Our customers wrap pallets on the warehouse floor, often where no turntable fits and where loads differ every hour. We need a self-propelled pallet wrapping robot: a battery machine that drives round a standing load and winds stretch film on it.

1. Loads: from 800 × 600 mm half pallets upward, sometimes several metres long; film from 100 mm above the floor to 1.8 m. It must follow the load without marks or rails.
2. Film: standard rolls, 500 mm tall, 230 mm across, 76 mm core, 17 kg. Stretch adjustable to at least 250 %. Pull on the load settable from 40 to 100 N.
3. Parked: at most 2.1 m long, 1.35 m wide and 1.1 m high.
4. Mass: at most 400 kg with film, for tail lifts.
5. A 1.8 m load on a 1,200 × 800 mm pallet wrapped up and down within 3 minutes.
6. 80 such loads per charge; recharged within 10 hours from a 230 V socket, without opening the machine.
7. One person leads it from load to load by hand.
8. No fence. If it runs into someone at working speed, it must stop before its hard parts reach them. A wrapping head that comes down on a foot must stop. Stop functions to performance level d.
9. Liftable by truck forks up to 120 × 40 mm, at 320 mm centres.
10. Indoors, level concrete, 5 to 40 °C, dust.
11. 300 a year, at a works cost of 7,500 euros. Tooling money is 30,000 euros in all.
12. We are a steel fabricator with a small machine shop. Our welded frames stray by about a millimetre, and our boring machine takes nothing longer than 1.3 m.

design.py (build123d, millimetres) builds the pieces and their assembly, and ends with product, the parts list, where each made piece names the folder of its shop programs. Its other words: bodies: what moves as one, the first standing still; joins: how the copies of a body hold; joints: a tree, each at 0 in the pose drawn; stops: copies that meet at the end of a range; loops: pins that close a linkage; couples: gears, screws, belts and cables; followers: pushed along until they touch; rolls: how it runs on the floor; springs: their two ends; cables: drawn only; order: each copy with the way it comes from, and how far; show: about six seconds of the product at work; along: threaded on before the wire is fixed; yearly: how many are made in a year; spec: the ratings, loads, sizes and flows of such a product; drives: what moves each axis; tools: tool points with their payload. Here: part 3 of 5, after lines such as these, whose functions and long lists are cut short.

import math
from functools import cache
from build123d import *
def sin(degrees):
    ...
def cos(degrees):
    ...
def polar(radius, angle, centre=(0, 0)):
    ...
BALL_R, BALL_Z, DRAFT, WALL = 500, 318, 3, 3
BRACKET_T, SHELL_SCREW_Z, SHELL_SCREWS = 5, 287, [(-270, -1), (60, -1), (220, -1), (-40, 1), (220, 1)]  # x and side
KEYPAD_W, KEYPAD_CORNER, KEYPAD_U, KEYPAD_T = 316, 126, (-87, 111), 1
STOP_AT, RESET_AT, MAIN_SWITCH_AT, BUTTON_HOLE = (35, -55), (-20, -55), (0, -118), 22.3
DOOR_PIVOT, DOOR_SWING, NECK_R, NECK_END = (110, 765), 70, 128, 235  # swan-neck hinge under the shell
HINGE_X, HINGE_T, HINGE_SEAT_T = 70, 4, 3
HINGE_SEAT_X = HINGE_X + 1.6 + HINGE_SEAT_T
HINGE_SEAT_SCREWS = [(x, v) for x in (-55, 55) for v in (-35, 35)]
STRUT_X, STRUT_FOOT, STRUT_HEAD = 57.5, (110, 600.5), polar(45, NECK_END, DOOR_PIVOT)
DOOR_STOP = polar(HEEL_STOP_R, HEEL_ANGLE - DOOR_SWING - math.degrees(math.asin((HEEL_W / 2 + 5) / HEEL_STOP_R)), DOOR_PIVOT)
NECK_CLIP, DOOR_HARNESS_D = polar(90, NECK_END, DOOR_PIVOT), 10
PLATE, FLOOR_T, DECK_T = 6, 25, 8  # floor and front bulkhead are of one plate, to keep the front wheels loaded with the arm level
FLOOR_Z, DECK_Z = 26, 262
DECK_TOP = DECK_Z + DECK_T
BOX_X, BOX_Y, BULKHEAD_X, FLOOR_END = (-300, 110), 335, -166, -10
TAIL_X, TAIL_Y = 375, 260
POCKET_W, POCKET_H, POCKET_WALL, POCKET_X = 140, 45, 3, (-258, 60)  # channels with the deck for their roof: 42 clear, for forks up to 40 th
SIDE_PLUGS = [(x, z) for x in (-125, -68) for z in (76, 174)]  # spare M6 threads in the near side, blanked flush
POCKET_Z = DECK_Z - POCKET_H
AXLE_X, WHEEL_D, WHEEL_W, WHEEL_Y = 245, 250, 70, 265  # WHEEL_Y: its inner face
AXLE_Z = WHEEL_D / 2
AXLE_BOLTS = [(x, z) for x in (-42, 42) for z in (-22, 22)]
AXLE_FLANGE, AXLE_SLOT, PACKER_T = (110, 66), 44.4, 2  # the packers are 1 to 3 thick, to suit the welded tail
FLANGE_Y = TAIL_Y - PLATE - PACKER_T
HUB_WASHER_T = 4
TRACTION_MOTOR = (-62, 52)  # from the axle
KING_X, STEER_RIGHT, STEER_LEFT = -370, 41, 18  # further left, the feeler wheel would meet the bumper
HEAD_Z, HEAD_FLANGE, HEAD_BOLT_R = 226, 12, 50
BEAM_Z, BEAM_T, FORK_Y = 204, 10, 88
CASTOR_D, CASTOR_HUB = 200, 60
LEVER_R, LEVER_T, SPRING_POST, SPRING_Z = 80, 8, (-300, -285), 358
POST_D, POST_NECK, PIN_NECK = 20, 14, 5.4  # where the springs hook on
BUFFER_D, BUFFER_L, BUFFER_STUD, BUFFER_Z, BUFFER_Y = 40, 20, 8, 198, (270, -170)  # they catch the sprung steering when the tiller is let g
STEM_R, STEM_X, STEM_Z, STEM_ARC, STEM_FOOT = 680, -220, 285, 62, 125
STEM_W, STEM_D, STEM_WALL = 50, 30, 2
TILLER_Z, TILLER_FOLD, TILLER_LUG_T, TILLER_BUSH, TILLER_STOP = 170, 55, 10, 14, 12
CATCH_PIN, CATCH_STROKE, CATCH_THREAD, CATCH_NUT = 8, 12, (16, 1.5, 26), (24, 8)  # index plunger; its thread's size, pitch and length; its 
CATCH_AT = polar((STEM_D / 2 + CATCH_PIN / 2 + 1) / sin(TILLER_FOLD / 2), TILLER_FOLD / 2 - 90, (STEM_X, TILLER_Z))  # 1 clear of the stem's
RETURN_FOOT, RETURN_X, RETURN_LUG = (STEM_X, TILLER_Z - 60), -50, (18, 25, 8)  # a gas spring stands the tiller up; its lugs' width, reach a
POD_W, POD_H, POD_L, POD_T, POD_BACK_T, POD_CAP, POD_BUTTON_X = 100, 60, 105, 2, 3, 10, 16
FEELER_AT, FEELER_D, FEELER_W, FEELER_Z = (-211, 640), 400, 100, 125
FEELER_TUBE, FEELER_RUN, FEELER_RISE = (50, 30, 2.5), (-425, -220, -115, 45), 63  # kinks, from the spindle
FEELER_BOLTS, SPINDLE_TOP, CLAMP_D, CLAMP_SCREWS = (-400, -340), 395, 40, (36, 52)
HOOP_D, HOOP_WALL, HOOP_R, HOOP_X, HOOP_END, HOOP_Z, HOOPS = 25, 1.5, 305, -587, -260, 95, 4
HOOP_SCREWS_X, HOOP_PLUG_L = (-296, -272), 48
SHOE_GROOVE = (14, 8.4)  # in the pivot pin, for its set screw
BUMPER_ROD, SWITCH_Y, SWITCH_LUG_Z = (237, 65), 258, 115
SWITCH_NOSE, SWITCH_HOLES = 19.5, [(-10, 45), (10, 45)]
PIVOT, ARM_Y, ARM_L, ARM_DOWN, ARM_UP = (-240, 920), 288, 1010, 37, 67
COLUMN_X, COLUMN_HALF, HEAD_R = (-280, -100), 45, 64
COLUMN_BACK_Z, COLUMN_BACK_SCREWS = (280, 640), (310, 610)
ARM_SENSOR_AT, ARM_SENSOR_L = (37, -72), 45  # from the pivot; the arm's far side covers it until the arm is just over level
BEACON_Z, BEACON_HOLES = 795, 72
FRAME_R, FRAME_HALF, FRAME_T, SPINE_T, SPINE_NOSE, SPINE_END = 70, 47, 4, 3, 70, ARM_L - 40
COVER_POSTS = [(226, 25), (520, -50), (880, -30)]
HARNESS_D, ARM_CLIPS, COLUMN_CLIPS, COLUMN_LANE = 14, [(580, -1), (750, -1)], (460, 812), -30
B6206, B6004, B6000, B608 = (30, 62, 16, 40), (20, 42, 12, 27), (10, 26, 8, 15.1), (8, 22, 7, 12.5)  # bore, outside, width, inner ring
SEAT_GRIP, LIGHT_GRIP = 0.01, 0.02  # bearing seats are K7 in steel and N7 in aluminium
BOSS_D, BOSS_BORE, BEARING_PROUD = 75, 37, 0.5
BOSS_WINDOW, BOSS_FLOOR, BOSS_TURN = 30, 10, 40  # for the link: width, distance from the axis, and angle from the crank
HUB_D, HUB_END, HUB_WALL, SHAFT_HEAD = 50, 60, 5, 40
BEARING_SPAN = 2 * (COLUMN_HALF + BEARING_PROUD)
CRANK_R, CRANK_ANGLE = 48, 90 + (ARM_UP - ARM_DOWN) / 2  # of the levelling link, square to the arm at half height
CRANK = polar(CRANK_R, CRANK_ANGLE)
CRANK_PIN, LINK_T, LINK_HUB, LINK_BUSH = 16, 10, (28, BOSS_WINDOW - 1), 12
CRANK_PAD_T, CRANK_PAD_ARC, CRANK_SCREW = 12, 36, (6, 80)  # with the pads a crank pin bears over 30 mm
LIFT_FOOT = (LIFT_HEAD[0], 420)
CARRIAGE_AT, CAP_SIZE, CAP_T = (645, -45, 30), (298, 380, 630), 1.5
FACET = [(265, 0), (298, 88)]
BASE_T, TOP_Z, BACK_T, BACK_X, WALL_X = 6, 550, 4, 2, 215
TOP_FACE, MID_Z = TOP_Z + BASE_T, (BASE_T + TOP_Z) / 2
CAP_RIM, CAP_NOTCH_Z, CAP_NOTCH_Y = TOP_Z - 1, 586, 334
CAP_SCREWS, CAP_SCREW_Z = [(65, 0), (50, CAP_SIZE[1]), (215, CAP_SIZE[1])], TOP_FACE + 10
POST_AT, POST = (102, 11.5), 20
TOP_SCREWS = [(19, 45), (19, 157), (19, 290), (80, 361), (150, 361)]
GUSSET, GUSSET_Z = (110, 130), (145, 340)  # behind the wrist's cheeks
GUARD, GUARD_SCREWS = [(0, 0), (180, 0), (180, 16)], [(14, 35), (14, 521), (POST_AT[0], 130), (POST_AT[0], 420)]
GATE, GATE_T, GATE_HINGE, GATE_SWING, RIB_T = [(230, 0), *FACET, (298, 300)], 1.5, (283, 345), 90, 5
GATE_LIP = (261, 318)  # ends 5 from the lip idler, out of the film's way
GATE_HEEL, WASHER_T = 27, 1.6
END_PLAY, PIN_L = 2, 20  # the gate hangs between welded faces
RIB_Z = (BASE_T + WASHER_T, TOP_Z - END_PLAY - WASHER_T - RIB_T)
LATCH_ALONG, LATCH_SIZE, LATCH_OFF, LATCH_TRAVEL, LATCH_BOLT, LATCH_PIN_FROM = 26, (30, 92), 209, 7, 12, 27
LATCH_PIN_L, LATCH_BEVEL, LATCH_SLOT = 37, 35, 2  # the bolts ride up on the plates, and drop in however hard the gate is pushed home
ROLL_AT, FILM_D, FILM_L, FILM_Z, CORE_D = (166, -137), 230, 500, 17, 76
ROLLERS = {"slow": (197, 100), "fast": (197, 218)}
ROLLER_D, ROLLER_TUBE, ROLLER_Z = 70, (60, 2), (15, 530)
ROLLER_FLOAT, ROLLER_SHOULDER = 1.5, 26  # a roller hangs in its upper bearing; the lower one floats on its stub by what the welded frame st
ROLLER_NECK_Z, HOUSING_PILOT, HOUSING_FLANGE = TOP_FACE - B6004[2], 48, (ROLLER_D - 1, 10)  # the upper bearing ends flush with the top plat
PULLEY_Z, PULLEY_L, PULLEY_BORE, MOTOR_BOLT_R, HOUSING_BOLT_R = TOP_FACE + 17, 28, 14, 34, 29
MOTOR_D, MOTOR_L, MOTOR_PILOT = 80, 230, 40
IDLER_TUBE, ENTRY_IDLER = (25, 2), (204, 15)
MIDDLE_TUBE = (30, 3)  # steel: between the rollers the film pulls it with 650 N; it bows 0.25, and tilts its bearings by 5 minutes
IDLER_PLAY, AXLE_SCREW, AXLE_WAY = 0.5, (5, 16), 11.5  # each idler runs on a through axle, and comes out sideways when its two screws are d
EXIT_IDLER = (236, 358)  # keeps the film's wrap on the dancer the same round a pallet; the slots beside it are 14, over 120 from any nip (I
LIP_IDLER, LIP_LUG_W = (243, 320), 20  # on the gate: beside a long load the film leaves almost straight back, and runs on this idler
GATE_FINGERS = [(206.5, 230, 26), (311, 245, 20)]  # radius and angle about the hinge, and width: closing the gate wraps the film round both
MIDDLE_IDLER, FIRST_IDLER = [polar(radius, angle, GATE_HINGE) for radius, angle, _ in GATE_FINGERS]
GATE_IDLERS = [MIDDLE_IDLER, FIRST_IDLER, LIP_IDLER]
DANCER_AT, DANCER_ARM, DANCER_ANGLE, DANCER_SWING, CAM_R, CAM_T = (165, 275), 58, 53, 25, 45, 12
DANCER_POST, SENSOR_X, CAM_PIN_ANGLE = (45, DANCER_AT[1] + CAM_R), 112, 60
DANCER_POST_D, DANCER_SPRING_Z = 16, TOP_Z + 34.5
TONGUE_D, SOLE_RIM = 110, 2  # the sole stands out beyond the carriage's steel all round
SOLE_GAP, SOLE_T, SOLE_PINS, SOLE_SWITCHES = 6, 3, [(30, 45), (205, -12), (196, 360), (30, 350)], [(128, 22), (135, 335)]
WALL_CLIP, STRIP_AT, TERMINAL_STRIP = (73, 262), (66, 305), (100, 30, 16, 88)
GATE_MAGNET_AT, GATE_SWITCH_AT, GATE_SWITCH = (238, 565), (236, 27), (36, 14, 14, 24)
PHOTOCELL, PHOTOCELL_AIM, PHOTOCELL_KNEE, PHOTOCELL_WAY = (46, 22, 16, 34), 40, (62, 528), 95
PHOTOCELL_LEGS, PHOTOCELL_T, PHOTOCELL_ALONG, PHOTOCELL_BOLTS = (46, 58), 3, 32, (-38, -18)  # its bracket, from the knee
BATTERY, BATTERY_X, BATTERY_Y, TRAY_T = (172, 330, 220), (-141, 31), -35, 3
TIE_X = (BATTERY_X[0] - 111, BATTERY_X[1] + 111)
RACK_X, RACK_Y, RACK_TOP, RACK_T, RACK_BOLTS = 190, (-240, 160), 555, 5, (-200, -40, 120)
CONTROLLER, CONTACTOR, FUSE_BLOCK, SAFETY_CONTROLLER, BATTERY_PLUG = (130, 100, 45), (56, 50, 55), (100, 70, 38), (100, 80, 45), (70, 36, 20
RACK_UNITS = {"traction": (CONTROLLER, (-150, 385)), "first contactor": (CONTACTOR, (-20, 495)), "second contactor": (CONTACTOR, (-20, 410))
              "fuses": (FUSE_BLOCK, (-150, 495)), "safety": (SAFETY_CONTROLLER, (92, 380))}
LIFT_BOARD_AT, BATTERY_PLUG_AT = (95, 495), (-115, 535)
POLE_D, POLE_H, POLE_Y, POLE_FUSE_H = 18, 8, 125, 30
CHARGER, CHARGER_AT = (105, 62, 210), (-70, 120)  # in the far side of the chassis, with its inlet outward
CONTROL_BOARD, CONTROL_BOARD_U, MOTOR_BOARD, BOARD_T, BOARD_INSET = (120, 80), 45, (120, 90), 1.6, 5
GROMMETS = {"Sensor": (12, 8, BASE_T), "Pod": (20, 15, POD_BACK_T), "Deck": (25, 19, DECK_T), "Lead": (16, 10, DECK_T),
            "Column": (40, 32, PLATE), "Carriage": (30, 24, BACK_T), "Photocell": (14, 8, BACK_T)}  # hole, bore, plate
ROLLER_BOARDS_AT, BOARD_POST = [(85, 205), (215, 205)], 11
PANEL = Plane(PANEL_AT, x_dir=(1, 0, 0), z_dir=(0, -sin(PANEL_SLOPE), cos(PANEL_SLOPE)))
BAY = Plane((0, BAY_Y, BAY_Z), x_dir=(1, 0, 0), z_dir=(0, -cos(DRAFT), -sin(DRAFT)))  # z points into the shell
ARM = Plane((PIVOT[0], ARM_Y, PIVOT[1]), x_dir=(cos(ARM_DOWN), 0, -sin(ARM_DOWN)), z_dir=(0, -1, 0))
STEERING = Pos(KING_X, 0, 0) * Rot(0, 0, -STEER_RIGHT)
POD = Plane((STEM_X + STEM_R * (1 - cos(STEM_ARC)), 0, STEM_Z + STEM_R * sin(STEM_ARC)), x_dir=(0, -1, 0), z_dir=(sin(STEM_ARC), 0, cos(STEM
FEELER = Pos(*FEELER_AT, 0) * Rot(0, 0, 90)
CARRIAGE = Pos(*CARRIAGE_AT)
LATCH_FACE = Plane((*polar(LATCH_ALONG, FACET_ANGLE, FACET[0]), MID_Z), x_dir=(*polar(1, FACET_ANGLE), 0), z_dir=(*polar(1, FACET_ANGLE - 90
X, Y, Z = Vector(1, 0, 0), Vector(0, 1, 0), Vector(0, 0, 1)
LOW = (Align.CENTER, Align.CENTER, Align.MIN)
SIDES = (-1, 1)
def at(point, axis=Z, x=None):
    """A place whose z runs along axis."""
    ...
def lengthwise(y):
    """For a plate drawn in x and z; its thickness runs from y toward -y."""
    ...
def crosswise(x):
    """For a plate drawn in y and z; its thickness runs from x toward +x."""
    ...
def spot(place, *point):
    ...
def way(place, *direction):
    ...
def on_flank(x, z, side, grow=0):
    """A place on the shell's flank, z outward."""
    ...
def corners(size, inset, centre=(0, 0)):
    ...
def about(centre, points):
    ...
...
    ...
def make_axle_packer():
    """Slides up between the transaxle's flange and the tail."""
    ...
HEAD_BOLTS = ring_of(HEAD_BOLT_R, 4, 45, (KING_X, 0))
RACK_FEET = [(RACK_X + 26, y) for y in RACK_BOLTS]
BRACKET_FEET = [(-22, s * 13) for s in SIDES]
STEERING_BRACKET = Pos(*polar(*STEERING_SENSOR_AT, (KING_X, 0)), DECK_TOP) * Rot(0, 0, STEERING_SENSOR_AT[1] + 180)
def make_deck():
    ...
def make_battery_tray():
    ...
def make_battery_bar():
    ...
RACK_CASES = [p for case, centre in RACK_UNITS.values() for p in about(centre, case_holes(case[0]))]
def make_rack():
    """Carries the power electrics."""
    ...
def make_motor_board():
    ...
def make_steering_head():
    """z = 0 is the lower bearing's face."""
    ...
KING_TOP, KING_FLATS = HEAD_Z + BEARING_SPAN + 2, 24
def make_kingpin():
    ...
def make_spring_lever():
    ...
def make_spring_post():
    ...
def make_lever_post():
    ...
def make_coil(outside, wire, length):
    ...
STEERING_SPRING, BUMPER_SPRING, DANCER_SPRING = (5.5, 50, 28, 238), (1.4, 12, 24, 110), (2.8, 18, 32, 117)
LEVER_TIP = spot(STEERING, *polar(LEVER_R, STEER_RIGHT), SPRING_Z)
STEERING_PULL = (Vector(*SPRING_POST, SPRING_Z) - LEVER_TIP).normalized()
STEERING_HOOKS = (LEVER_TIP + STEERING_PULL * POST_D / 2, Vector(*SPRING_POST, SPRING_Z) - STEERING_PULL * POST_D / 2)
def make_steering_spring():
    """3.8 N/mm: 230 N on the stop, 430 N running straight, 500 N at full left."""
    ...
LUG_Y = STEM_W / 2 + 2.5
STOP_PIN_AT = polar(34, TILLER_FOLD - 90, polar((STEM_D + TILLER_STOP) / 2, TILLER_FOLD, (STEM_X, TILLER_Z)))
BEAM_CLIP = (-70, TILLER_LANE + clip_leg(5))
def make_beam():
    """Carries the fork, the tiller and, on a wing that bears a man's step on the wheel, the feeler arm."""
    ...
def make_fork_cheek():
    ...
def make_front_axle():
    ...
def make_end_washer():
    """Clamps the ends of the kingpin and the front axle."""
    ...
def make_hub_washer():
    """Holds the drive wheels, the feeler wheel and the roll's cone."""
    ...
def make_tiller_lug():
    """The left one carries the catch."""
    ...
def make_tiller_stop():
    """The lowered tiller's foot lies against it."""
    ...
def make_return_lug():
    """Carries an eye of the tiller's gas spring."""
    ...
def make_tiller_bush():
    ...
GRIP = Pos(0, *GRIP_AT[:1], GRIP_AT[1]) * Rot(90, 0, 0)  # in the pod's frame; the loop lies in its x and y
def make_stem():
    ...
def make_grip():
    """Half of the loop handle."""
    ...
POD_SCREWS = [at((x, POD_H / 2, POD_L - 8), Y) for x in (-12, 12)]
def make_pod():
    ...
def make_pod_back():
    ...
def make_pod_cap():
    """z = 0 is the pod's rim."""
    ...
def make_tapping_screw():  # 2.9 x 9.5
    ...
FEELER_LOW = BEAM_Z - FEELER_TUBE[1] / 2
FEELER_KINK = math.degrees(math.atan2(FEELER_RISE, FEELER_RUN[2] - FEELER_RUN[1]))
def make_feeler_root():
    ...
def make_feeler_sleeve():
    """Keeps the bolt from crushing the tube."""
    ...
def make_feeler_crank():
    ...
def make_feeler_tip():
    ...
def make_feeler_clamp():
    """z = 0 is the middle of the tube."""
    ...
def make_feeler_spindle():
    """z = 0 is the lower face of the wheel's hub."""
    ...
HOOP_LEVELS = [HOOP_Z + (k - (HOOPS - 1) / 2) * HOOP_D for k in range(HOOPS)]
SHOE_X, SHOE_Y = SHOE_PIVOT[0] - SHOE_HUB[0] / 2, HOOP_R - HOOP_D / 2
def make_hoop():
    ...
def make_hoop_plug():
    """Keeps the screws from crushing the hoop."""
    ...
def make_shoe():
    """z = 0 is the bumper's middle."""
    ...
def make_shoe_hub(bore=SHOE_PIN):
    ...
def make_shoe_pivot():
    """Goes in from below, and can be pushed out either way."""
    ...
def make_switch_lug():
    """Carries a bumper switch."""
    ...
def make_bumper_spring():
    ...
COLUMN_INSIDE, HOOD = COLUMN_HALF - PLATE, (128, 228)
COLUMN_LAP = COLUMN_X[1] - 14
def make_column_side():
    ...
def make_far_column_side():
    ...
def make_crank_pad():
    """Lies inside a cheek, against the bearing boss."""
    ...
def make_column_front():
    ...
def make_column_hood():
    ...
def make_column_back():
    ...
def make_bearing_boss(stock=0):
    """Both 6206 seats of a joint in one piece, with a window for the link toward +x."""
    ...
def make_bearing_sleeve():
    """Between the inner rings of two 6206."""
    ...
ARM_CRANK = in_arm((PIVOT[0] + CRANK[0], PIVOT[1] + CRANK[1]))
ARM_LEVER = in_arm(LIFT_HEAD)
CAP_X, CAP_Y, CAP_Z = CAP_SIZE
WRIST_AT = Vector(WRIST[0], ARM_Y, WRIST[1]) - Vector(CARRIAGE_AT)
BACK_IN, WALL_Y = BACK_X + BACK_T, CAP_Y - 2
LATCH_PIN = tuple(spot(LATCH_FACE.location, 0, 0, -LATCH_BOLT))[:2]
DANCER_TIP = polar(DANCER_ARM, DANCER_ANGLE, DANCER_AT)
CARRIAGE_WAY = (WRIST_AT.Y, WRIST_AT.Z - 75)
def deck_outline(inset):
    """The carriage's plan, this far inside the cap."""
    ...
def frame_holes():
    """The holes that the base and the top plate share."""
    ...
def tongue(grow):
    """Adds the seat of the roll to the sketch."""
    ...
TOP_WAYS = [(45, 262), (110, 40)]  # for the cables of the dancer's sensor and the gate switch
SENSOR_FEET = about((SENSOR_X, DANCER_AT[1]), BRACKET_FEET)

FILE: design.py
GATE_SWITCH_FEET = [(GATE_SWITCH_AT[0] + s * GATE_SWITCH[3] / 2, GATE_SWITCH_AT[1]) for s in SIDES]
PHOTOCELL_BRACKET = Pos(PHOTOCELL_KNEE[0], WALL_Y, PHOTOCELL_KNEE[1])
PHOTOCELL_SEAT = Rot(0, 0, PHOTOCELL_AIM) * at((PHOTOCELL_ALONG, PHOTOCELL_T, 0), Y)  # on the bracket; z is the beam
PHOTOCELL_FEET = [PHOTOCELL_SEAT * Pos(s * PHOTOCELL[3] / 2, 0) for s in SIDES]
PHOTOCELL_SCREWS = [at((x, PHOTOCELL_T, 0), Y) for x in PHOTOCELL_BOLTS]


def make_top_plate():
    with BuildPart() as top:
        with BuildSketch():
            add(deck_outline(3))
            frame_holes()
            holes(CLEAR[4], *TOP_SCREWS)
            holes(CLEAR[6], POST_AT, DANCER_POST)
            holes(5, *SENSOR_FEET)
            holes(4, *GATE_SWITCH_FEET)
            holes(GROMMETS["Sensor"][0], *TOP_WAYS)
            for roller, centre in ROLLERS.items():
                holes(HOUSING_PILOT + 0.4, centre)
                holes(CLEAR[5], *ring_of(HOUSING_BOLT_R, 3, 0, centre))
                for (x, y), width in [(motor_at(roller), MOTOR_PILOT + 0.4)] + [(p, CLEAR[5] + 0.5) for p in ring_of(MOTOR_BOLT_R, 4, 45, motor_at(roller))]:
                    bar((x - 2, y), (x + 5, y), width, Mode.SUBTRACT)  # slots, to fit and tension the belt
            spare = math.degrees(0.95 / CAM_R)  # the pin has room at the sides, and meets the ends
            with Locations(DANCER_AT):
                SlotArc(Edge.make_circle(CAM_R, start_angle=90 - DANCER_SWING + spare, end_angle=90 - spare), 10, mode=Mode.SUBTRACT)
        extrude(amount=BASE_T)
    return top.part


ROLLER_BOARD_POSTS = [p for centre in ROLLER_BOARDS_AT for p in corners(MOTOR_BOARD, BOARD_INSET, centre)]
STRIP_FEET = [(STRIP_AT[0] + s * TERMINAL_STRIP[3] / 2, STRIP_AT[1]) for s in SIDES]


def make_back_plate():
    sheet, setback = Plane.YZ.offset(BACK_X), 2 * BACK_T
    near, high = CAP_T + setback, TOP_Z - setback
    with BuildPart() as back:
        with BuildSketch(sheet):
            span(near, WALL_Y, BASE_T, high)
            holes(GROMMETS["Carriage"][0], CARRIAGE_WAY)
            holes(3, *ROLLER_BOARD_POSTS)
        extrude(amount=BACK_T)
        square_flange((WALL_Y - 32, high), (near + 12, high), BACK_T, BACK_T, 28, sheet)
        square_flange((near, high - 6), (near, BASE_T), BACK_T, BACK_T, 28, sheet)
        drill(4, BACK_T, *[Pos(*p, TOP_Z) for p in TOP_SCREWS[:3]])
        drill(4, BACK_T, *[at((x, CAP_T, z), -Y) for x, z in GUARD_SCREWS[:2]])
    return back.part


def make_side_wall():
    with BuildPart() as wall:
        section = strip([(WALL_Y, BASE_T), (WALL_Y, TOP_Z), (WALL_Y - 28, TOP_Z)], BACK_T, BACK_T)
        extrude(Plane.YZ.offset(BACK_IN) * section, WALL_X - BACK_IN, dir=X)
        drill(4, BACK_T, *[Pos(*p, TOP_Z) for p in TOP_SCREWS[3:]])
        drill(GROMMETS["Photocell"][0], BACK_T, at((PHOTOCELL_WAY, WALL_Y, PHOTOCELL_KNEE[1]), Y))
        drill(4, BACK_T, *[at((x, WALL_Y, z), Y) for x, z in STRIP_FEET + [WALL_CLIP] + about(PHOTOCELL_KNEE, [(x, 0) for x in PHOTOCELL_BOLTS])])
    return wall.part


def make_photocell_bracket():
    """Its knee is on the origin, and its foot lies on the side wall toward -x."""
    foot, leg = PHOTOCELL_LEGS
    with BuildPart() as bracket:
        extrude(strip([(-foot, 0), (0, 0), polar(leg, PHOTOCELL_AIM)], PHOTOCELL_T, PHOTOCELL_T), PHOTOCELL[1] / 2, both=True)
        drill(CLEAR[4], PHOTOCELL_T, *PHOTOCELL_SCREWS)
        drill(4, PHOTOCELL_T, *PHOTOCELL_FEET)
        drill(10, PHOTOCELL_T, PHOTOCELL_SEAT)
    return bracket.part


def make_gusset():
    """Leads the near cheek's load from the back plate into the side wall."""
    x, y = GUSSET
    with BuildPart() as gusset:
        with BuildSketch():
            outline((0, -8), (0, -y), (10, -y), (x, -10), (x, 0), (8, 0))
        extrude(amount=BACK_T)
    return gusset.part


def make_sole_lug():
    """Carries a sole switch."""
    with BuildPart() as lug:
        with BuildSketch():
            span(-18, 18, BASE_T, 50)
            holes(4, *[(x, z - SOLE_GAP) for x, z in SWITCH_HOLES])
        extrude(amount=BACK_T)
    return lug.part


def wrist_cheek(near):
    """Drawn about the wrist."""
    back = BACK_X - WRIST_AT.X
    with BuildPart() as cheek:
        with BuildSketch():
            outline((0, HEAD_R), polar(HEAD_R, 232), (back, -140), (back, HEAD_R))
            Circle(HEAD_R)
            holes(BOSS_D + 0.2, (0, 0))
            holes(CRANK_SCREW[0] if near else CRANK_PIN, CRANK)
        extrude(amount=PLATE)
    return cheek.part


def make_wrist_cheek():
    return wrist_cheek(True)


def make_far_wrist_cheek():
    return wrist_cheek(False)


def make_post():
    length = TOP_Z - BASE_T
    with BuildPart() as post:
        Box(POST, POST, length, align=LOW)
        tapped(6, 14, at((0, 0, 0), -Z), Pos(0, 0, length))
        drill(4, POST, *[at((0, -POST / 2, z - BASE_T), -Y) for _, z in GUARD_SCREWS[2:]])
    return post.part


def make_cap_lug():
    with BuildPart() as lug:
        Box(POST, 14, POST)
        drill(5, 14, at((0, -7, 0), -Y))
    return lug.part


def make_finger_plate():
    """Closes the way to the belts behind the gate's hinge."""
    with BuildPart() as plate:
        with BuildSketch():
            span(GATE[-1][1] - 14, CAP_NOTCH_Y + 6, TOP_FACE, CAP_NOTCH_Z + 6)
        extrude(amount=3)
    return plate.part


def make_cap():
    """Drawn upside down: x as the carriage's, y and z against them, z = 0 on its top."""
    t, setback, deep, notch = CAP_T, 2 * CAP_T, CAP_Z - CAP_RIM, CAP_Z - CAP_NOTCH_Z
    top = deck_outline(setback).face().outer_wire()
    a, b, c, d, e = [Vector(v.X, -v.Y) for p in [(0, 0), (0, CAP_Y), (CAP_X, CAP_Y), *FACET[::-1]] for v in [top.vertices().sort_by_distance((*p, 0))[0]]]
    with BuildPart() as cap:
        extrude(Face(Wire.make_polygon([a, b, c, d, e])), t, dir=Z)
        for p, q, high in ((a, b, deep), (b, c, deep), (d, e, notch)):
            gap = (q - p).normalized() * 0.3
            square_flange(tuple(p + gap), tuple(q - gap), t, t, high)
        length, step = (d - c).length - 0.6, -CAP_NOTCH_Y - c.Y
        flange(c + Y * 0.3, d - Y * 0.3, t, t, [(0, deep), (step, deep), (step, notch), (length, notch)])
        length, step = (a - e).length - 0.6, e.X - GATE[0][0] + 2
        flange(e - X * 0.3, a + X * 0.3, t, t, [(0, notch), (step, notch), (step, deep), (length, deep)])
        drill(CLEAR[5], t, *[at((x, -y, CAP_Z - CAP_SCREW_Z), Y if y == 0 else -Y) for x, y in CAP_SCREWS])
    return cap.part


def make_guard():
    with BuildPart() as guard:
        extrude(Plane.XY.offset(BASE_T + 1) * strip(GUARD, CAP_T, CAP_T), CAP_RIM - BASE_T - 1.5, dir=Z)
        drill(CLEAR[4], CAP_T, *[at((x, 0, z), -Y) for x, z in GUARD_SCREWS])
        with BuildSketch(Plane.XZ):  # vents behind the roll
            for z in (110, 430):
                for k in range(-3, 4):
                    bar((42, z + 10 * k), (82, z + 10 * k), 4)
        extrude(amount=-CAP_T, mode=Mode.SUBTRACT)
    return guard.part


LATCHES = [LATCH_FACE * Rot(0, 0, turn) * Pos(0, LATCH_OFF) for turn in (180, 0)]
GATE_MAGNET = at((GATE_MAGNET_AT[0], 0, GATE_MAGNET_AT[1]), -Y)


def make_gate():
    """The carriage's door."""
    with BuildPart() as gate:
        extrude(Plane.XY.offset(1) * strip(GATE + [GATE_LIP], GATE_T, GATE_T), CAP_NOTCH_Z - 3, dir=Z)
        for low, high in ((-1, RIB_Z[0] + RIB_T + 1), (RIB_Z[1] - 1, CAP_Z)):  # the lip lies between the ribs
            block(GATE_LIP[0] - 5, CAP_X + 1, GATE[-1][1] - 6, CAP_Y, low, high, Mode.SUBTRACT)
        for place in LATCHES:
            with Locations(place):
                Box(LATCH_SIZE[0] - 3.8, LATCH_SIZE[1] - 5.8, 10, mode=Mode.SUBTRACT)
        with BuildSketch(Plane.XZ):  # the magnet is set to its switch in this slot
            bar(GATE_MAGNET_AT, (GATE_MAGNET_AT[0], GATE_MAGNET_AT[1] + 13), CLEAR[4])
        extrude(amount=-GATE_T, mode=Mode.SUBTRACT)
    return gate.part


def make_latch_pin():
    """The latch's bolt, bonded into its slider with epoxy."""
    with BuildPart() as bolt:
        rod(8, LATCH_PIN_L + 4)
        split(bisect_by=Plane((0, 0, LATCH_PIN_L), z_dir=(sin(LATCH_BEVEL), 0, -cos(LATCH_BEVEL))))
    return bolt.part


def axle_seats(points, upper):
    """For the axles' screws, on the outer face of a rib or a dancer arm."""
    return [at((*p, RIB_T), Z) if upper else at((*p, 0), -Z) for p in points]

def gate_rib(upper):
    """One of its two fingers reaches between the rollers, the other before the slow one, and a lug carries the lip idler."""
    with BuildPart() as rib:
        with BuildSketch():
            outline((236, -5), (CAP_X, -5), (CAP_X, 318), (270, 345), (262, 290), (262, 75), (236, 40))
            for radius, angle, width in GATE_FINGERS:
                with Locations(GATE_HINGE):
                    SlotArc(Edge.make_circle(radius, start_angle=angle, end_angle=267), width)
            bar(LIP_IDLER, GATE[-1], LIP_LUG_W)
            add(deck_outline(GATE_T), mode=Mode.INTERSECT)
            discs(24, GATE_HINGE)
            bar(GATE_HINGE, polar(GATE_HEEL, 90, GATE_HINGE), 14)
            holes(8.2, GATE_HINGE)
            holes(CLEAR[AXLE_SCREW[0]], *GATE_IDLERS)
            holes(8.6, LATCH_PIN)
        extrude(amount=RIB_T)
        countersink(AXLE_SCREW[0], *axle_seats(GATE_IDLERS, upper))
    return rib.part


def make_gate_rib():
    return gate_rib(False)


def make_upper_gate_rib():
    return gate_rib(True)


LONG_AXLE, SHORT_AXLE = TOP_Z - BASE_T, RIB_Z[1] - RIB_Z[0] - RIB_T


def idler(axle, size=IDLER_TUBE, bearing=B608, grip=LIGHT_GRIP):
    """Tube with a bearing's seat in each end, for an axle of this length."""
    d, bore, seat, depth, length = size[0], size[0] - 2 * size[1], bearing[1] - grip, bearing[2], axle - 2 * WASHER_T - IDLER_PLAY
    with BuildPart() as tube:
        turned((seat, 0), (d, 0), (d, length), (seat, length), (seat, length - depth), (bore, length - depth), (bore, depth), (seat, depth))
    return tube.part


@cache
def make_entry_idler():
    """Also the exit idler."""
    return idler(LONG_AXLE)


def make_idler():
    return idler(SHORT_AXLE)


def make_middle_idler():
    return idler(SHORT_AXLE, MIDDLE_TUBE, B6000, SEAT_GRIP)


def idler_axle(length, bearing):
    """The inner rings slide on its journals, and have play to its shoulders."""
    (size, screw), journal, body, low = AXLE_SCREW, bearing[0] - 0.02, bearing[0] + 2, WASHER_T + bearing[2] + 0.2
    high = length - IDLER_PLAY - low
    with BuildPart() as axle:
        turned((0, 0), (journal - 0.6, 0), (journal, 0.3), (journal, low), (body, low), (body, high), (journal, high), (journal, length - 0.3), (journal - 0.6, length), (0, length))
        tapped(size, screw - 3, at((0, 0, 0), -Z), Pos(0, 0, length))
    return axle.part


def make_long_axle():
    return idler_axle(LONG_AXLE, B608)


def make_short_axle():
    return idler_axle(SHORT_AXLE, B608)


def make_middle_axle():
    return idler_axle(SHORT_AXLE, B6000)


ROLLER_L, ROLLER_BORE = ROLLER_Z[1] - ROLLER_Z[0], ROLLER_TUBE[0] - 2 * ROLLER_TUBE[1]


def make_roller_core():
    return make_ring(ROLLER_BORE, ROLLER_TUBE[0], ROLLER_L)


def make_roller_sleeve():
    return make_ring(ROLLER_TUBE[0] + 0.2, ROLLER_D, ROLLER_L)


def make_roller_head():
    """Plug and drive shaft in one."""
    rim, top, plug, journal, relief = ROLLER_Z[1], PULLEY_Z + PULLEY_L - 0.5, ROLLER_BORE - 0.3, B6004[0] + 0.01, B6004[0] - 0.5
    with BuildPart() as head:
        turned((0, rim - 8), (plug - 2, rim - 8), (plug, rim - 7), (plug, rim), (58, rim), (58, rim + 4), (ROLLER_SHOULDER, rim + 4), (ROLLER_SHOULDER, ROLLER_NECK_Z),
               (journal, ROLLER_NECK_Z), (journal, TOP_FACE), (relief, TOP_FACE + 1), (relief, PULLEY_Z - 0.5), (relief - 1, PULLEY_Z), (PULLEY_BORE - 0.02, PULLEY_Z),
               (PULLEY_BORE - 0.02, top - 0.5), (PULLEY_BORE - 1, top), (0, top))
        keyway(5, 16, PULLEY_BORE / 2, 3, PULLEY_Z + 11)
        tapped(5, 11, Pos(0, 0, top))
    return head.part


ROLLER_FOOT_Z = ROLLER_Z[0] - 4


def make_roller_foot():
    """Plug with a 6004 seat."""
    seat, depth, plug = B6004[1] - LIGHT_GRIP, B6004[2], ROLLER_BORE - 0.3
    with BuildPart() as foot:
        turned((seat + 1, 0), (58, 0), (58, 4), (plug, 4), (plug, 23), (plug - 2, 24), (seat - 6, 24), (seat - 6, depth), (seat, depth), (seat, 0.5))
    return foot.part


def make_roller_stub():
    """The roller stands on its shoulder until its housing is screwed up to the top plate."""
    journal, shoulder, top = B6004[0] - 0.02, ROLLER_FOOT_Z - ROLLER_FLOAT, ROLLER_FOOT_Z + B6004[2] + ROLLER_FLOAT + 1
    with BuildPart() as stub:
        turned((0, 0), (11, 0), (12.05, 0.8), (12.05, BASE_T), (ROLLER_SHOULDER, BASE_T), (ROLLER_SHOULDER, shoulder), (journal, shoulder), (journal, top - 1),
               (journal - 2, top), (0, top))
    return stub.part


def make_roller_housing():
    """Takes its 6004 and is pressed onto the roller at the bench."""
    (rim, thick), seat, lip, floor = HOUSING_FLANGE, B6004[1] - LIGHT_GRIP, B6004[1] - 6, ROLLER_NECK_Z - TOP_Z
    with BuildPart() as housing:
        turned((seat + 1, BASE_T), (HOUSING_PILOT - 3, BASE_T), (HOUSING_PILOT, BASE_T - 1.5), (HOUSING_PILOT, 0), (rim, 0), (rim, 0.5 - thick), (rim - 1, -thick),
               (lip, -thick), (lip, floor), (seat, floor), (seat, BASE_T - 0.5))
        drill(5, thick, *[Pos(*p) for p in ring_of(HOUSING_BOLT_R, 3)])
    return housing.part


CAM_Z, SENSOR_Z, STEERING_SENSOR_Z = TOP_FACE + 7, 15, KING_TOP + LEVER_T / 2 - DECK_TOP
CAM_PIN = at((*polar(26, CAM_PIN_ANGLE), CAM_T / 2), (*polar(1, CAM_PIN_ANGLE), 0), Z)
SHAFT_PIN = Pos(0, 0, CAM_Z) * CAM_PIN * Pos(0, 0, -19)


def make_dancer_shaft():
    with BuildPart() as shaft:
        rod(12, CAM_Z + CAM_T)
        chamfer(shaft.edges().filter_by(GeomType.CIRCLE), 0.5)
        drill(4, 14, SHAFT_PIN)
    return shaft.part


def make_dancer_arm():
    with BuildPart() as arm:
        with BuildSketch():
            bar((0, 0), (DANCER_ARM, 0), 26)
            holes(12.2, (0, 0))
            holes(CLEAR[AXLE_SCREW[0]], (DANCER_ARM, 0))
        extrude(amount=RIB_T)
        countersink(AXLE_SCREW[0], *axle_seats([(DANCER_ARM, 0)], False))
    return arm.part


def make_dancer_cam():
    """An eccentric for the sensor, with a tail for the spring and the stop."""
    with BuildPart() as cam:
        with BuildSketch():
            discs(40, (0, 6))
            bar((0, 6), (0, CAM_R), 20)
            holes(12, (0, 0))
            holes(8, (0, CAM_R))
        extrude(amount=CAM_T)
        drill(4, 42, CAM_PIN)
    return cam.part


def sensor_bracket(high):
    """Holds an M12 sensor at this height, facing +x."""
    with BuildPart() as bracket:
        extrude(Plane.XZ * strip([(-32, 0), (0, 0), (0, high + 12)], 2, 2), 20, both=True)
        drill(CLEAR[5], 2, *[Pos(*p, 2) for p in BRACKET_FEET])
        drill(12.2, 2, at((0, 0, high), X))
    return bracket.part


def make_sensor_bracket():
    return sensor_bracket(SENSOR_Z)


def make_steering_bracket():
    return sensor_bracket(STEERING_SENSOR_Z)


def make_dancer_post():
    """Screwed to the top plate from below, with a neck for the spring's hook."""
    d, neck = DANCER_POST_D, DANCER_SPRING_Z - TOP_FACE
    shoulder = neck - DANCER_SPRING[1] / 2 - 1.5
    with BuildPart() as post:
        turned((0, 0), (d - 0.6, 0), (d, 0.3), (d, shoulder - 1), (d - 2, shoulder), (8, shoulder), (8, neck - 1.5), (PIN_NECK, neck - 1.5), (PIN_NECK, neck + 1.5),
               (8, neck + 1.5), (8, neck + 5), (7, neck + 5.5), (0, neck + 5.5))
        tapped(6, 12, at((0, 0, 0), -Z))
    return post.part


DANCER_HOOKS = (Vector(DANCER_POST[0] + 4, DANCER_POST[1], DANCER_SPRING_Z), Vector(DANCER_AT[0] - 4, DANCER_POST[1], DANCER_SPRING_Z))


def make_dancer_spring():
    """5.6 N/mm: the dancer leaves its stop at 25 N in the film, is half way at 70 N, and ends at 160 N."""
    return make_coil(DANCER_SPRING[1], DANCER_SPRING[0], (DANCER_HOOKS[1] - DANCER_HOOKS[0]).length)


CONE_Z, CONE_L = 300, 45
SPINDLE_END = CONE_Z + CONE_L + 0.5


def make_roll_spindle():
    top = SPINDLE_END
    with BuildPart() as spindle:
        turned((0, BASE_T), (24, BASE_T), (25, BASE_T + 0.5), (25, CONE_Z), (15.9, CONE_Z), (15.9, top - 1), (13.9, top), (0, top))
        tapped(8, 18, at((0, 0, BASE_T), -Z))
        tapped(8, 18, Pos(0, 0, top))
    return spindle.part


def make_roll_seat():
    """Fits a 76 mm film core."""
    with BuildPart() as seat:
        turned((26.3, 0), (99, 0), (100, 0.5), (100, 7), (CORE_D - 0.2, 7), (CORE_D - 0.2, 45), (60, 62), (26.3, 62), (25.3, 61.5), (25.3, 0.5))
    return seat.part


def make_roll_cone():
    """Fits a 76 mm film core."""
    with BuildPart() as cone:
        turned((17.2, 0), (CORE_D - 2.2, 0), (CORE_D - 0.2, 1), (CORE_D - 0.2, 24), (50, CONE_L), (17.2, CONE_L), (16.2, CONE_L - 0.5), (16.2, 0.5))
    return cone.part


def make_sole():
    """Anti-crush plate."""
    with BuildPart() as sole:
        with BuildSketch():
            add(deck_outline(-SOLE_RIM))
            fillet(vertices(), 4)
            tongue(SOLE_RIM)
            holes(6, *SOLE_PINS)
            holes(14, POST_AT)
            holes(AXLE_WAY, ENTRY_IDLER, EXIT_IDLER, DANCER_TIP)
        extrude(amount=SOLE_T)
    return sole.part


# ====================================================================================================== assembly
FLIP = Rot(180, 0, 0)
HUB = Pos(PIVOT[0], 0, PIVOT[1])
CHEEKS = [lengthwise(ARM_Y - COLUMN_INSIDE), lengthwise(ARM_Y + COLUMN_HALF)]
ARM_ENDS = [ARM * Pos(x, 0) * turn for x in (0, ARM_L) for turn in (Pos(), FLIP)]  # pivot and wrist, near and far; z outward
CRANKS = [ARM * Pos(x + ARM_CRANK[0], ARM_CRANK[1]) for x in (0, ARM_L)]
BOSSES = [end * Rot(0, 0, ARM_DOWN + CRANK_ANGLE + side * BOSS_TURN) for end, side in zip(ARM_ENDS[::2], SIDES)]
LINK_MIDDLE = [CRANKS[0] * at((ARM_L / 2, 0, 0), X * side) for side in SIDES]
KING = Pos(KING_X, 0, HEAD_Z)
BIG_BEARINGS = [KING, KING * Pos(0, 0, BEARING_SPAN - B6206[2])] + [end * Pos(0, 0, BEARING_SPAN / 2 - B6206[2]) for end in ARM_ENDS]
COVER_PLACES = [ARM * at((*p, 0), Z * side) for side in (1, -1) for p in COVER_POSTS]
LIFT_PINS = [at((LIFT_FOOT[0], ARM_Y, LIFT_FOOT[1]), Y, -X), ARM * at((*ARM_LEVER, 0), -Z)]
FLAGS = [LIFT_PINS[0] * Pos(0, 0, COLUMN_HALF), LIFT_PINS[1] * Pos(0, 0, FRAME_HALF + FRAME_T)]
CRANK_PINS = [crank * FLIP * Pos(0, 0, -COLUMN_INSIDE) for crank in CRANKS]
ARM_SENSOR = HUB * at((ARM_SENSOR_AT[0], ARM_Y + COLUMN_HALF, ARM_SENSOR_AT[1]), Y)
BEACON = at((COLUMN_X[0], ARM_Y, BEACON_Z), -X, Y)

AXLE = Pos(AXLE_X, 0, AXLE_Z) * lengthwise(0)
WHEELS = [at((AXLE_X, side * WHEEL_Y, AXLE_Z), Y * side) for side in SIDES]
CASTORS = [STEERING * at((0, side * (FORK_Y + 2), CASTOR_D / 2), Y * side) for side in SIDES]
END_WASHERS = [STEERING * Pos(0, 0, KING_TOP + LEVER_T)] + [place * Pos(0, 0, CASTOR_HUB) for place in CASTORS]
END_SCREWS = [place * Pos(0, 0, 4) for place in END_WASHERS] + [end * Pos(0, 0, HUB_END) for end in ARM_ENDS]
TILLER_PIVOT = STEERING * at((STEM_X, 0, TILLER_Z), -Y)
CATCH = STEERING * at((CATCH_AT[0], -LUG_Y, CATCH_AT[1]), -Y)
RETURN_SEATS = [STEERING * at((x, STEM_WALL + RETURN_LUG[2] - STEM_W / 2, z), Y, -X) for x, z in (RETURN_FOOT, (RETURN_X, BEAM_Z - RETURN_LUG[1]))]  # y is up
RETURN_EYES = [spot(seat, 0, 0, 3.5) for seat in RETURN_SEATS]
RETURN_WAY, RETURN_AXIS = (RETURN_EYES[1] - RETURN_EYES[0]).normalized(), way(STEERING, 0, 1, 0)
HANDLE = STEERING * POD.location
POD_BUTTONS = [HANDLE * Pos(side * POD_BUTTON_X, 0, POD_L + POD_CAP) for side in SIDES[::-1]]
FEELER_WHEEL = Pos(*FEELER_AT, FEELER_Z - 45)
FEELER_TIP = FEELER * Pos(0, 0, FEELER_LOW + FEELER_RISE)
SHOE_AXES = [Pos(*p, FLOOR_TOP) for p in SHOE_PIVOTS]
BUMPER_RODS = [at((SHOE_X, side * BUMPER_ROD[0], BUMPER_ROD[1]), X) for side in SIDES]
SWITCHES = ([at((SHOE_X, side * SWITCH_Y, HOOP_Z), X, Z * side) for side in SIDES]  # y points away from the lug
            + [CARRIAGE * at((*p, -SOLE_GAP), Z, Y) for p in SOLE_SWITCHES])

BATTERY_TOP = DECK_TOP + TRAY_T + BATTERY[2]
RACK_FACE = crosswise(RACK_X + RACK_T)
POLES = [(x, BATTERY_Y + s * POLE_Y) for x in BATTERY_X for s in SIDES]  # the last is the plus of the pair
PLUG, CHARGER_FACE = at((RACK_X, *BATTERY_PLUG_AT), -X, -Y), at((CHARGER_AT[0], BOX_Y, CHARGER_AT[1]), Y)
CASE_FEET = [RACK_FACE * Pos(*p) for p in RACK_CASES] + [face * Pos(*p) for face, case in ((PLUG, BATTERY_PLUG), (CHARGER_FACE, CHARGER)) for p in case_holes(case[0])]
UNITS = {name: RACK_FACE * Pos(*centre) for name, (_, centre) in RACK_UNITS.items()}
CLIPS = ([at((COLUMN_X[0] + PLATE, ARM_Y + COLUMN_LANE + clip_leg(HARNESS_D), z), X, Y) for z in COLUMN_CLIPS] + [ARM * at((*p, FRAME_HALF), -Z, -Y) for p in ARM_CLIPS]
         + [CARRIAGE * at((WALL_CLIP[0], WALL_Y - BACK_T, WALL_CLIP[1]), -Y), at((HINGE_T - HINGE_X, *NECK_CLIP), X, (0, *polar(1, NECK_END + 90))),
            STEERING * at((*BEAM_CLIP, BEAM_Z), -Z, Y)])
BOARD_FACES = [RACK_FACE * Pos(*LIFT_BOARD_AT)] + [CARRIAGE * crosswise(BACK_IN) * Pos(*p) for p in ROLLER_BOARDS_AT]
BOARD_POSTS = [face * Pos(*p) for face in BOARD_FACES for p in corners(MOTOR_BOARD, BOARD_INSET)]
CONTROL_FACE = PANEL * Pos(0, CONTROL_BOARD_U, -12) * FLIP
BUTTONS = POD_BUTTONS + [PANEL * Pos(*RESET_AT, KEYPAD_T)]
DOOR_PINS = [at((side * HINGE_X, *DOOR_PIVOT), X * side) for side in SIDES]
DOOR_STOPS = [at((side * (HINGE_SEAT_X - HINGE_SEAT_T), *DOOR_STOP), -X * side) for side in SIDES]
SEAT_NUTS = [BAY * Pos(*p, WALL + HINGE_SEAT_T) for p in HINGE_SEAT_SCREWS] + [stop * FLIP * Pos(0, 0, HINGE_SEAT_T) for stop in DOOR_STOPS]
STRUT_EYES = [Vector(STRUT_X, *p) for p in (STRUT_FOOT, STRUT_HEAD)]
STRUT_SEATS = [at((HINGE_SEAT_X - HINGE_SEAT_T, *STRUT_FOOT), -X), at((HINGE_X - HINGE_T, *STRUT_HEAD), -X)]
STRUT_WAY = (STRUT_EYES[1] - STRUT_EYES[0]).normalized()

ROLLER_AXES = [CARRIAGE * Pos(*p) for p in ROLLERS.values()]
MOTOR_AXES = [CARRIAGE * Pos(*motor_at(roller)) for roller in ROLLERS]
MOTOR_SCREWS = [axis * Pos(*p, TOP_FACE) for axis in MOTOR_AXES for p in ring_of(MOTOR_BOLT_R, 4, 45)]
PULLEY_SEATS = [axis * Pos(0, 0, PULLEY_Z) for axis in ROLLER_AXES + MOTOR_AXES]
ROLLER_BEARINGS = [axis * Pos(0, 0, z) for axis in ROLLER_AXES for z in (ROLLER_FOOT_Z, ROLLER_NECK_Z)]
LONG_AXLES = [CARRIAGE * Pos(*p, BASE_T) for p in (ENTRY_IDLER, EXIT_IDLER)]
*SHORT_AXLES, MIDDLE_AXLE = [CARRIAGE * Pos(*p, RIB_Z[0] + RIB_T) for p in (FIRST_IDLER, DANCER_TIP, LIP_IDLER, MIDDLE_IDLER)]
AXLES = [(foot, LONG_AXLE) for foot in LONG_AXLES] + [(foot, SHORT_AXLE) for foot in SHORT_AXLES + [MIDDLE_AXLE]]
AXLE_ENDS = [end for foot, length in AXLES for end in (foot * FLIP, foot * Pos(0, 0, length))]  # z outward
IDLER_ENDS = [end for foot, length in AXLES for end in (foot, foot * Pos(0, 0, length - IDLER_PLAY) * FLIP)]  # z inward
GATE_ENDS = [CARRIAGE * Pos(*GATE_HINGE, BASE_T), CARRIAGE * Pos(*GATE_HINGE, TOP_Z - END_PLAY) * FLIP]
DANCER = CARRIAGE * Pos(*DANCER_AT)
BRACKETS = [CARRIAGE * Pos(SENSOR_X, DANCER_AT[1], TOP_FACE), STEERING_BRACKET]
SENSORS = [bracket * at((0, 0, z), X) for bracket, z in zip(BRACKETS, (SENSOR_Z, STEERING_SENSOR_Z))]
STRIP = at((STRIP_AT[0], WALL_Y - BACK_T, STRIP_AT[1]), -Y)
SENSOR_SCREWS = ([Pos(*p, TOP_FACE + GATE_SWITCH[2]) for p in GATE_SWITCH_FEET] + [PHOTOCELL_BRACKET * foot * Pos(0, 0, PHOTOCELL[2]) for foot in PHOTOCELL_FEET]
                 + [STRIP * Pos(s * TERMINAL_STRIP[3] / 2, 0, TERMINAL_STRIP[2]) for s in SIDES])
PHOTOCELL_FACE = CARRIAGE * PHOTOCELL_BRACKET * PHOTOCELL_SEAT
ROLL = CARRIAGE * Pos(*ROLL_AT)
HUB_ENDS = [wheel * Pos(0, 0, 66) for wheel in WHEELS] + [FEELER_WHEEL * FLIP, ROLL * Pos(0, 0, SPINDLE_END)]
CAP_PLACES = [CARRIAGE * at((x, y, CAP_SCREW_Z), -Y if y == 0 else Y) for x, y in CAP_SCREWS]

if __name__ == "__main__":
    assembly = Compound(children=[
        Pos(0, 0, FLOOR_Z) * make_floor(),  # Floor-1
        lengthwise(-INSIDE_Y) * make_near_side(),  # Near side-1
        lengthwise(BOX_Y) * make_far_side(),  # Far side-1
        crosswise(BULKHEAD_X) * make_front_bulkhead(),  # Front bulkhead-1
        crosswise(BOX_X[1] - PLATE) * make_rear_bulkhead(),  # Rear bulkhead-1
        *[Pos(x, 0, POCKET_Z) * make_fork_pocket() for x in POCKET_X],  # Fork pocket
        *[at((x, -BOX_Y, z), -Y) * make_set_screw(6, PLATE) for x, z in SIDE_PLUGS],  # Side plug
        Pos() * make_tail(),  # Tail-1
        Pos(0, 0, DECK_Z) * make_deck(),  # Deck-1
        *[Pos(x, 0, DECK_TOP) * Rot(0, 0, 90 + 90 * side) * make_shell_bracket() for x, side in SHELL_SCREWS],  # Shell bracket
        Pos(sum(BATTERY_X) / 2, BATTERY_Y, DECK_TOP) * make_battery_tray(),  # Battery tray-1
        Pos(*SPRING_POST, DECK_TOP) * make_spring_post(),  # Spring post-1
        *[lengthwise(y) * make_switch_lug() for y in (-SWITCH_Y - 8, SWITCH_Y + 8 + PLATE)],  # Switch lug
        HUB * CHEEKS[0] * make_column_side(),  # Column side-1
        HUB * CHEEKS[1] * make_far_column_side(),  # Far column side-1
        Pos(0, ARM_Y) * crosswise(COLUMN_X[0]) * make_column_front(),  # Column front-1
        HUB * lengthwise(ARM_Y) * Rot(0, 0, HOOD[0]) * make_column_hood(),  # Column hood-1
        *[place * make_bearing_boss() for place in BOSSES],  # Bearing boss
        *[end * Rot(0, 0, ARM_DOWN + CRANK_ANGLE) * Pos(0, 0, z) * make_crank_pad() for end in ARM_ENDS[::2] for z in (COLUMN_INSIDE - CRANK_PAD_T, -COLUMN_INSIDE)],  # Crank pad
        ARM_SENSOR * make_arm_sensor(),  # Arm sensor-1
        Pos(0, ARM_Y) * make_column_back(),  # Column back-1
        *[at((COLUMN_LAP, ARM_Y + side * (COLUMN_HALF + 2), z), Y * side) * make_button_screw(5, 8) for side in SIDES for z in COLUMN_BACK_SCREWS],  # Column screw
        BEACON * make_beacon_base(),  # Beacon-1
        BEACON * Pos(0, 0, 16) * make_beacon_lens(),  # Beacon lens-1
        *[BEACON * Pos(0, side * BEACON_HOLES / 2, 4) * make_button_screw(4, 10) for side in SIDES],  # Beacon screw

        AXLE * make_transaxle(),  # Transaxle-1
        AXLE * Pos(*TRACTION_MOTOR, 45) * make_traction_motor(),  # Traction motor-1
        *[AXLE * Pos(0, 0, z) * make_axle_packer() for z in (FLANGE_Y, -FLANGE_Y - PACKER_T)],  # Axle packer
        *[AXLE * at((*p, -side * TAIL_Y), -Z * side) * make_button_screw(8, 20) for side in SIDES for p in AXLE_BOLTS],  # Axle screw
        *[wheel * make_half_shaft() for wheel in WHEELS],  # Half shaft
        *[wheel * Pos(6.5, 0, 36) * make_key(6, 40) for wheel in WHEELS],  # Wheel key
        *[wheel * make_wheel_disc() for wheel in WHEELS],  # Wheel disc
        *[wheel * make_tyre() for wheel in WHEELS],  # Tyre
        *[place * make_hub_washer() for place in HUB_ENDS],  # Hub washer
        *[place * Pos(0, 0, HUB_WASHER_T) * make_bolt(8, 20) for place in HUB_ENDS],  # Hub bolt

        KING * make_steering_head(),  # Steering head-1
        *[Pos(*p, DECK_TOP + HEAD_FLANGE) * make_cap_screw(8, 20) for p in HEAD_BOLTS],  # Head screw
        *[place * make_outer_ring(B6206) for place in BIG_BEARINGS],  # Pivot bearing
        *[place * make_inner_ring(B6206) for place in BIG_BEARINGS],  # Pivot inner ring
        *[place * make_bearing_sleeve() for place in [KING * Pos(0, 0, B6206[2])] + [end * Pos(0, 0, B6206[2] - BEARING_SPAN / 2) for end in ARM_ENDS[::2]]],  # Bearing sleeve
        STEERING * Pos(0, 0, BEAM_Z) * make_beam(),  # Beam-1
        STEERING * make_kingpin(),  # Kingpin-1
        KING * Pos(0, 0, BEARING_SPAN) * make_ring(30.1, 42, 2),  # Kingpin shim-1
        STEERING * Pos(0, 0, KING_TOP) * make_spring_lever(),  # Spring lever-1
        Pos(LEVER_TIP.X, LEVER_TIP.Y, KING_TOP + LEVER_T) * make_lever_post(),  # Lever post-1
        at(STEERING_HOOKS[0], STEERING_PULL) * make_steering_spring(),  # Steering spring-1
        *[at((BULKHEAD_X, y, BUFFER_Z), -X) * make_buffer() for y in BUFFER_Y],  # Buffer
        *[place * make_end_washer() for place in END_WASHERS],  # End washer
        *[place * make_button_screw(10, 20) for place in END_SCREWS],  # End screw
        *[STEERING * lengthwise(y) * make_fork_cheek() for y in (BEAM_T - FORK_Y, FORK_Y)],  # Fork cheek
        STEERING * at((0, 0, CASTOR_D / 2), Y) * make_front_axle(),  # Front axle-1
        *[castor * FLIP * make_ring(25.1, 35, 2) for castor in CASTORS],  # Axle shim
        *[castor * make_wheel_bearings(25, 52, CASTOR_HUB) for castor in CASTORS],  # Front wheel bearings
        *[castor * make_castor_centre() for castor in CASTORS],  # Front wheel
        *[castor * make_castor_tread() for castor in CASTORS],  # Front tread

        *[STEERING * lengthwise(y) * make_tiller_lug() for y in (-LUG_Y, LUG_Y + TILLER_LUG_T)],  # Tiller lug
        STEERING * at((STOP_PIN_AT[0], 0, STOP_PIN_AT[1]), -Y) * make_tiller_stop(),  # Tiller stop-1
        TILLER_PIVOT * Pos(0, 0, LUG_Y + TILLER_LUG_T) * make_bolt(10, 90),  # Tiller bolt-1

        TILLER_PIVOT * FLIP * Pos(0, 0, LUG_Y + TILLER_LUG_T) * make_lock_nut(10),  # Tiller nut-1
        *[TILLER_PIVOT * turn * Pos(0, 0, LUG_Y - 2) * make_ring(10.5, 20, 2) for turn in (Pos(), FLIP)],  # Tiller washer
        TILLER_PIVOT * Pos(0, 0, -STEM_W / 2) * make_tiller_bush(),  # Tiller bush-1
        CATCH * make_tiller_catch(),  # Tiller catch-1
        CATCH * make_catch_pin(),  # Catch pin-1
        CATCH * Pos(0, 0, TILLER_LUG_T) * make_panel_nut(CATCH_THREAD[0], *CATCH_NUT),  # Catch nut-1
        STEERING * make_stem(),  # Stem-1
        *[seat * Pos(0, 0, -RETURN_LUG[2]) * make_return_lug() for seat in RETURN_SEATS],  # Return lug
        at(RETURN_EYES[1], RETURN_AXIS, -RETURN_WAY) * make_gas_spring(),  # Tiller gas spring-1
        at(RETURN_EYES[0], RETURN_AXIS, -RETURN_WAY) * Pos(-STRUT_L, 0) * make_gas_spring_rod(),  # Tiller gas spring rod-1
        *[seat * make_shoulder_screw(6, 12) for seat in RETURN_SEATS],  # Return screw
        *[seat * Pos(0, 0, 7) * make_ring(6.2, 10, 5) for seat in RETURN_SEATS],  # Return spacer
        *[HANDLE * GRIP * Rot(0, turn, 0) * make_grip() for turn in (0, 180)],  # Grip
        HANDLE * make_pod(),  # Pod-1
        HANDLE * make_pod_back(),  # Pod back-1
        HANDLE * Pos(0, 0, POD_L) * make_pod_cap(),  # Pod cap-1
        *[HANDLE * place * make_tapping_screw() for place in POD_SCREWS],  # Pod screw
        *[place * make_button_body(8) for place in BUTTONS],  # Push button
        *[place * Pos(0, 0, 8) * make_button_cap() for place in BUTTONS[::2]],  # Green button
        BUTTONS[1] * Pos(0, 0, 8) * make_button_cap(),  # Blue button-1
        *[place * Pos(0, 0, -3) * FLIP * make_panel_nut(22, 26, 4) for place in BUTTONS + [PANEL * Pos(*p, KEYPAD_T) for p in (STOP_AT, MAIN_SWITCH_AT)]],  # Button nut

        FEELER * Pos(FEELER_RUN[0], 0, FEELER_LOW) * make_feeler_root(),  # Feeler root-1
        FEELER * Pos(FEELER_RUN[1], 0, FEELER_LOW) * Rot(0, -FEELER_KINK, 0) * make_feeler_crank(),  # Feeler crank-1
        FEELER_TIP * Pos(FEELER_RUN[2], 0) * make_feeler_tip(),  # Feeler tip-1
        *[FEELER * Pos(s, 0, BEAM_Z - FEELER_TUBE[1]) * make_feeler_sleeve() for s in FEELER_BOLTS],  # Feeler sleeve
        FEELER_TIP * make_feeler_clamp(),  # Feeler clamp-1
        *[FEELER * at((s, 0, BEAM_Z - FEELER_TUBE[1]), -Z) * make_bolt(10, 40) for s in FEELER_BOLTS],  # Feeler bolt
        *[FEELER_TIP * at((22.5, 0, z), X) * make_set_screw(8, 10) for z in CLAMP_SCREWS],  # Clamp screw
        FEELER_WHEEL * make_feeler_spindle(),  # Feeler spindle-1
        FEELER_WHEEL * make_wheel_bearings(20, 42, 90),  # Feeler bearings-1
        FEELER_WHEEL * make_feeler_hub(),  # Feeler wheel-1
        FEELER_WHEEL * make_feeler_tyre(),  # Feeler tyre-1

        *[Pos(HOOP_X, 0, z) * make_hoop() for z in HOOP_LEVELS],  # Hoop
        *[at((HOOP_END, side * HOOP_R, z), -X, Z * side) * make_hoop_plug() for side in SIDES for z in HOOP_LEVELS],  # Hoop plug
        *[Pos(0, 0, HOOP_Z) * turn * make_shoe() for turn in (FLIP, Pos())],  # Shoe
        *[axis * make_shoe_hub() for axis in SHOE_AXES],  # Shoe hub
        *[axis * Pos(0, 0, -FLOOR_T) * make_shoe_pivot() for axis in SHOE_AXES],  # Shoe pivot
        *[at((x - SHOE_GROOVE[0] / 2 - 12, y, FLOOR_Z + FLOOR_T / 2), -X) * make_set_screw(8, 12) for x, y in SHOE_PIVOTS],  # Horn screw
        *[at((x, side * (HOOP_R + HOOP_D / 2), z), Y * side) * make_button_screw(5, 30) for side in SIDES for x in HOOP_SCREWS_X for z in HOOP_LEVELS],  # Hoop screw
        *[place * Pos(0, 0, BULKHEAD_X + 10 - SHOE_X) * make_threaded_rod(6, 100) for place in BUMPER_RODS],  # Bumper rod
        *[place * FLIP * Pos(0, 0, PLATE) * make_lock_nut(6) for place in BUMPER_RODS],  # Bumper nut
        *[place * make_bumper_spring() for place in BUMPER_RODS],  # Bumper spring
        *[place * make_limit_switch() for place in SWITCHES],  # Limit switch
        *[place * make_pin(7, 24) for place in SWITCHES],  # Plunger
        *[place * at((x, 8, z), Y) * make_cap_screw(4, 20) for place in SWITCHES for x, z in SWITCH_HOLES],  # Switch screw

        *[Pos(x, BATTERY_Y, DECK_TOP + TRAY_T) * make_battery() for x in BATTERY_X],  # Battery
        *[Pos(*p, BATTERY_TOP) * make_pole_boot() for p in POLES[:3]],  # Pole boot
        Pos(*POLES[3], BATTERY_TOP) * make_pole_fuse(),  # Fuse-1
        Pos(0, BATTERY_Y, BATTERY_TOP) * make_battery_bar(),  # Battery bar-1
        *[Pos(x, BATTERY_Y, DECK_Z + 250) * make_threaded_rod(8, 250) for x in TIE_X],  # Tie rod
        *[Pos(x, BATTERY_Y, DECK_TOP) * make_nut(8) for x in TIE_X],  # Jam nut
        *[Pos(x, BATTERY_Y, BATTERY_TOP + 2) * make_lock_nut(8) for x in TIE_X],  # Tie nut
        Pos() * make_rack(),  # Rack-1
        *[Pos(*p, DECK_TOP + RACK_T) * make_button_screw(6, 12) for p in RACK_FEET],  # Rack screw
        UNITS["traction"] * make_case(*CONTROLLER),  # Traction controller-1
        *[UNITS[f"{which} contactor"] * make_case(*CONTACTOR) for which in ("first", "second")],  # Contactor
        UNITS["fuses"] * make_case(*FUSE_BLOCK),  # Fuse block-1
        UNITS["safety"] * make_case(*SAFETY_CONTROLLER),  # Safety controller-1
        PLUG * make_case(*BATTERY_PLUG),  # Battery plug-1
        CHARGER_FACE * make_charger(),  # Charger-1
        *[place * Pos(0, 0, 3) * make_button_screw(5, 8) for place in CASE_FEET],  # Case screw
        *[face * Pos(0, 0, BOARD_POST) * make_motor_board() for face in BOARD_FACES],  # Motor board
        *[place * make_standoff(3, BOARD_POST) for place in BOARD_POSTS],  # Board post
        *[place * Pos(0, 0, BOARD_POST + BOARD_T) * make_cap_screw(3, 6) for place in BOARD_POSTS],  # Board screw

        Pos() * make_shell(),  # Shell-1
        *[on_flank(x, SHELL_SCREW_Z, side) * make_limiter() for x, side in SHELL_SCREWS],  # Shell bush
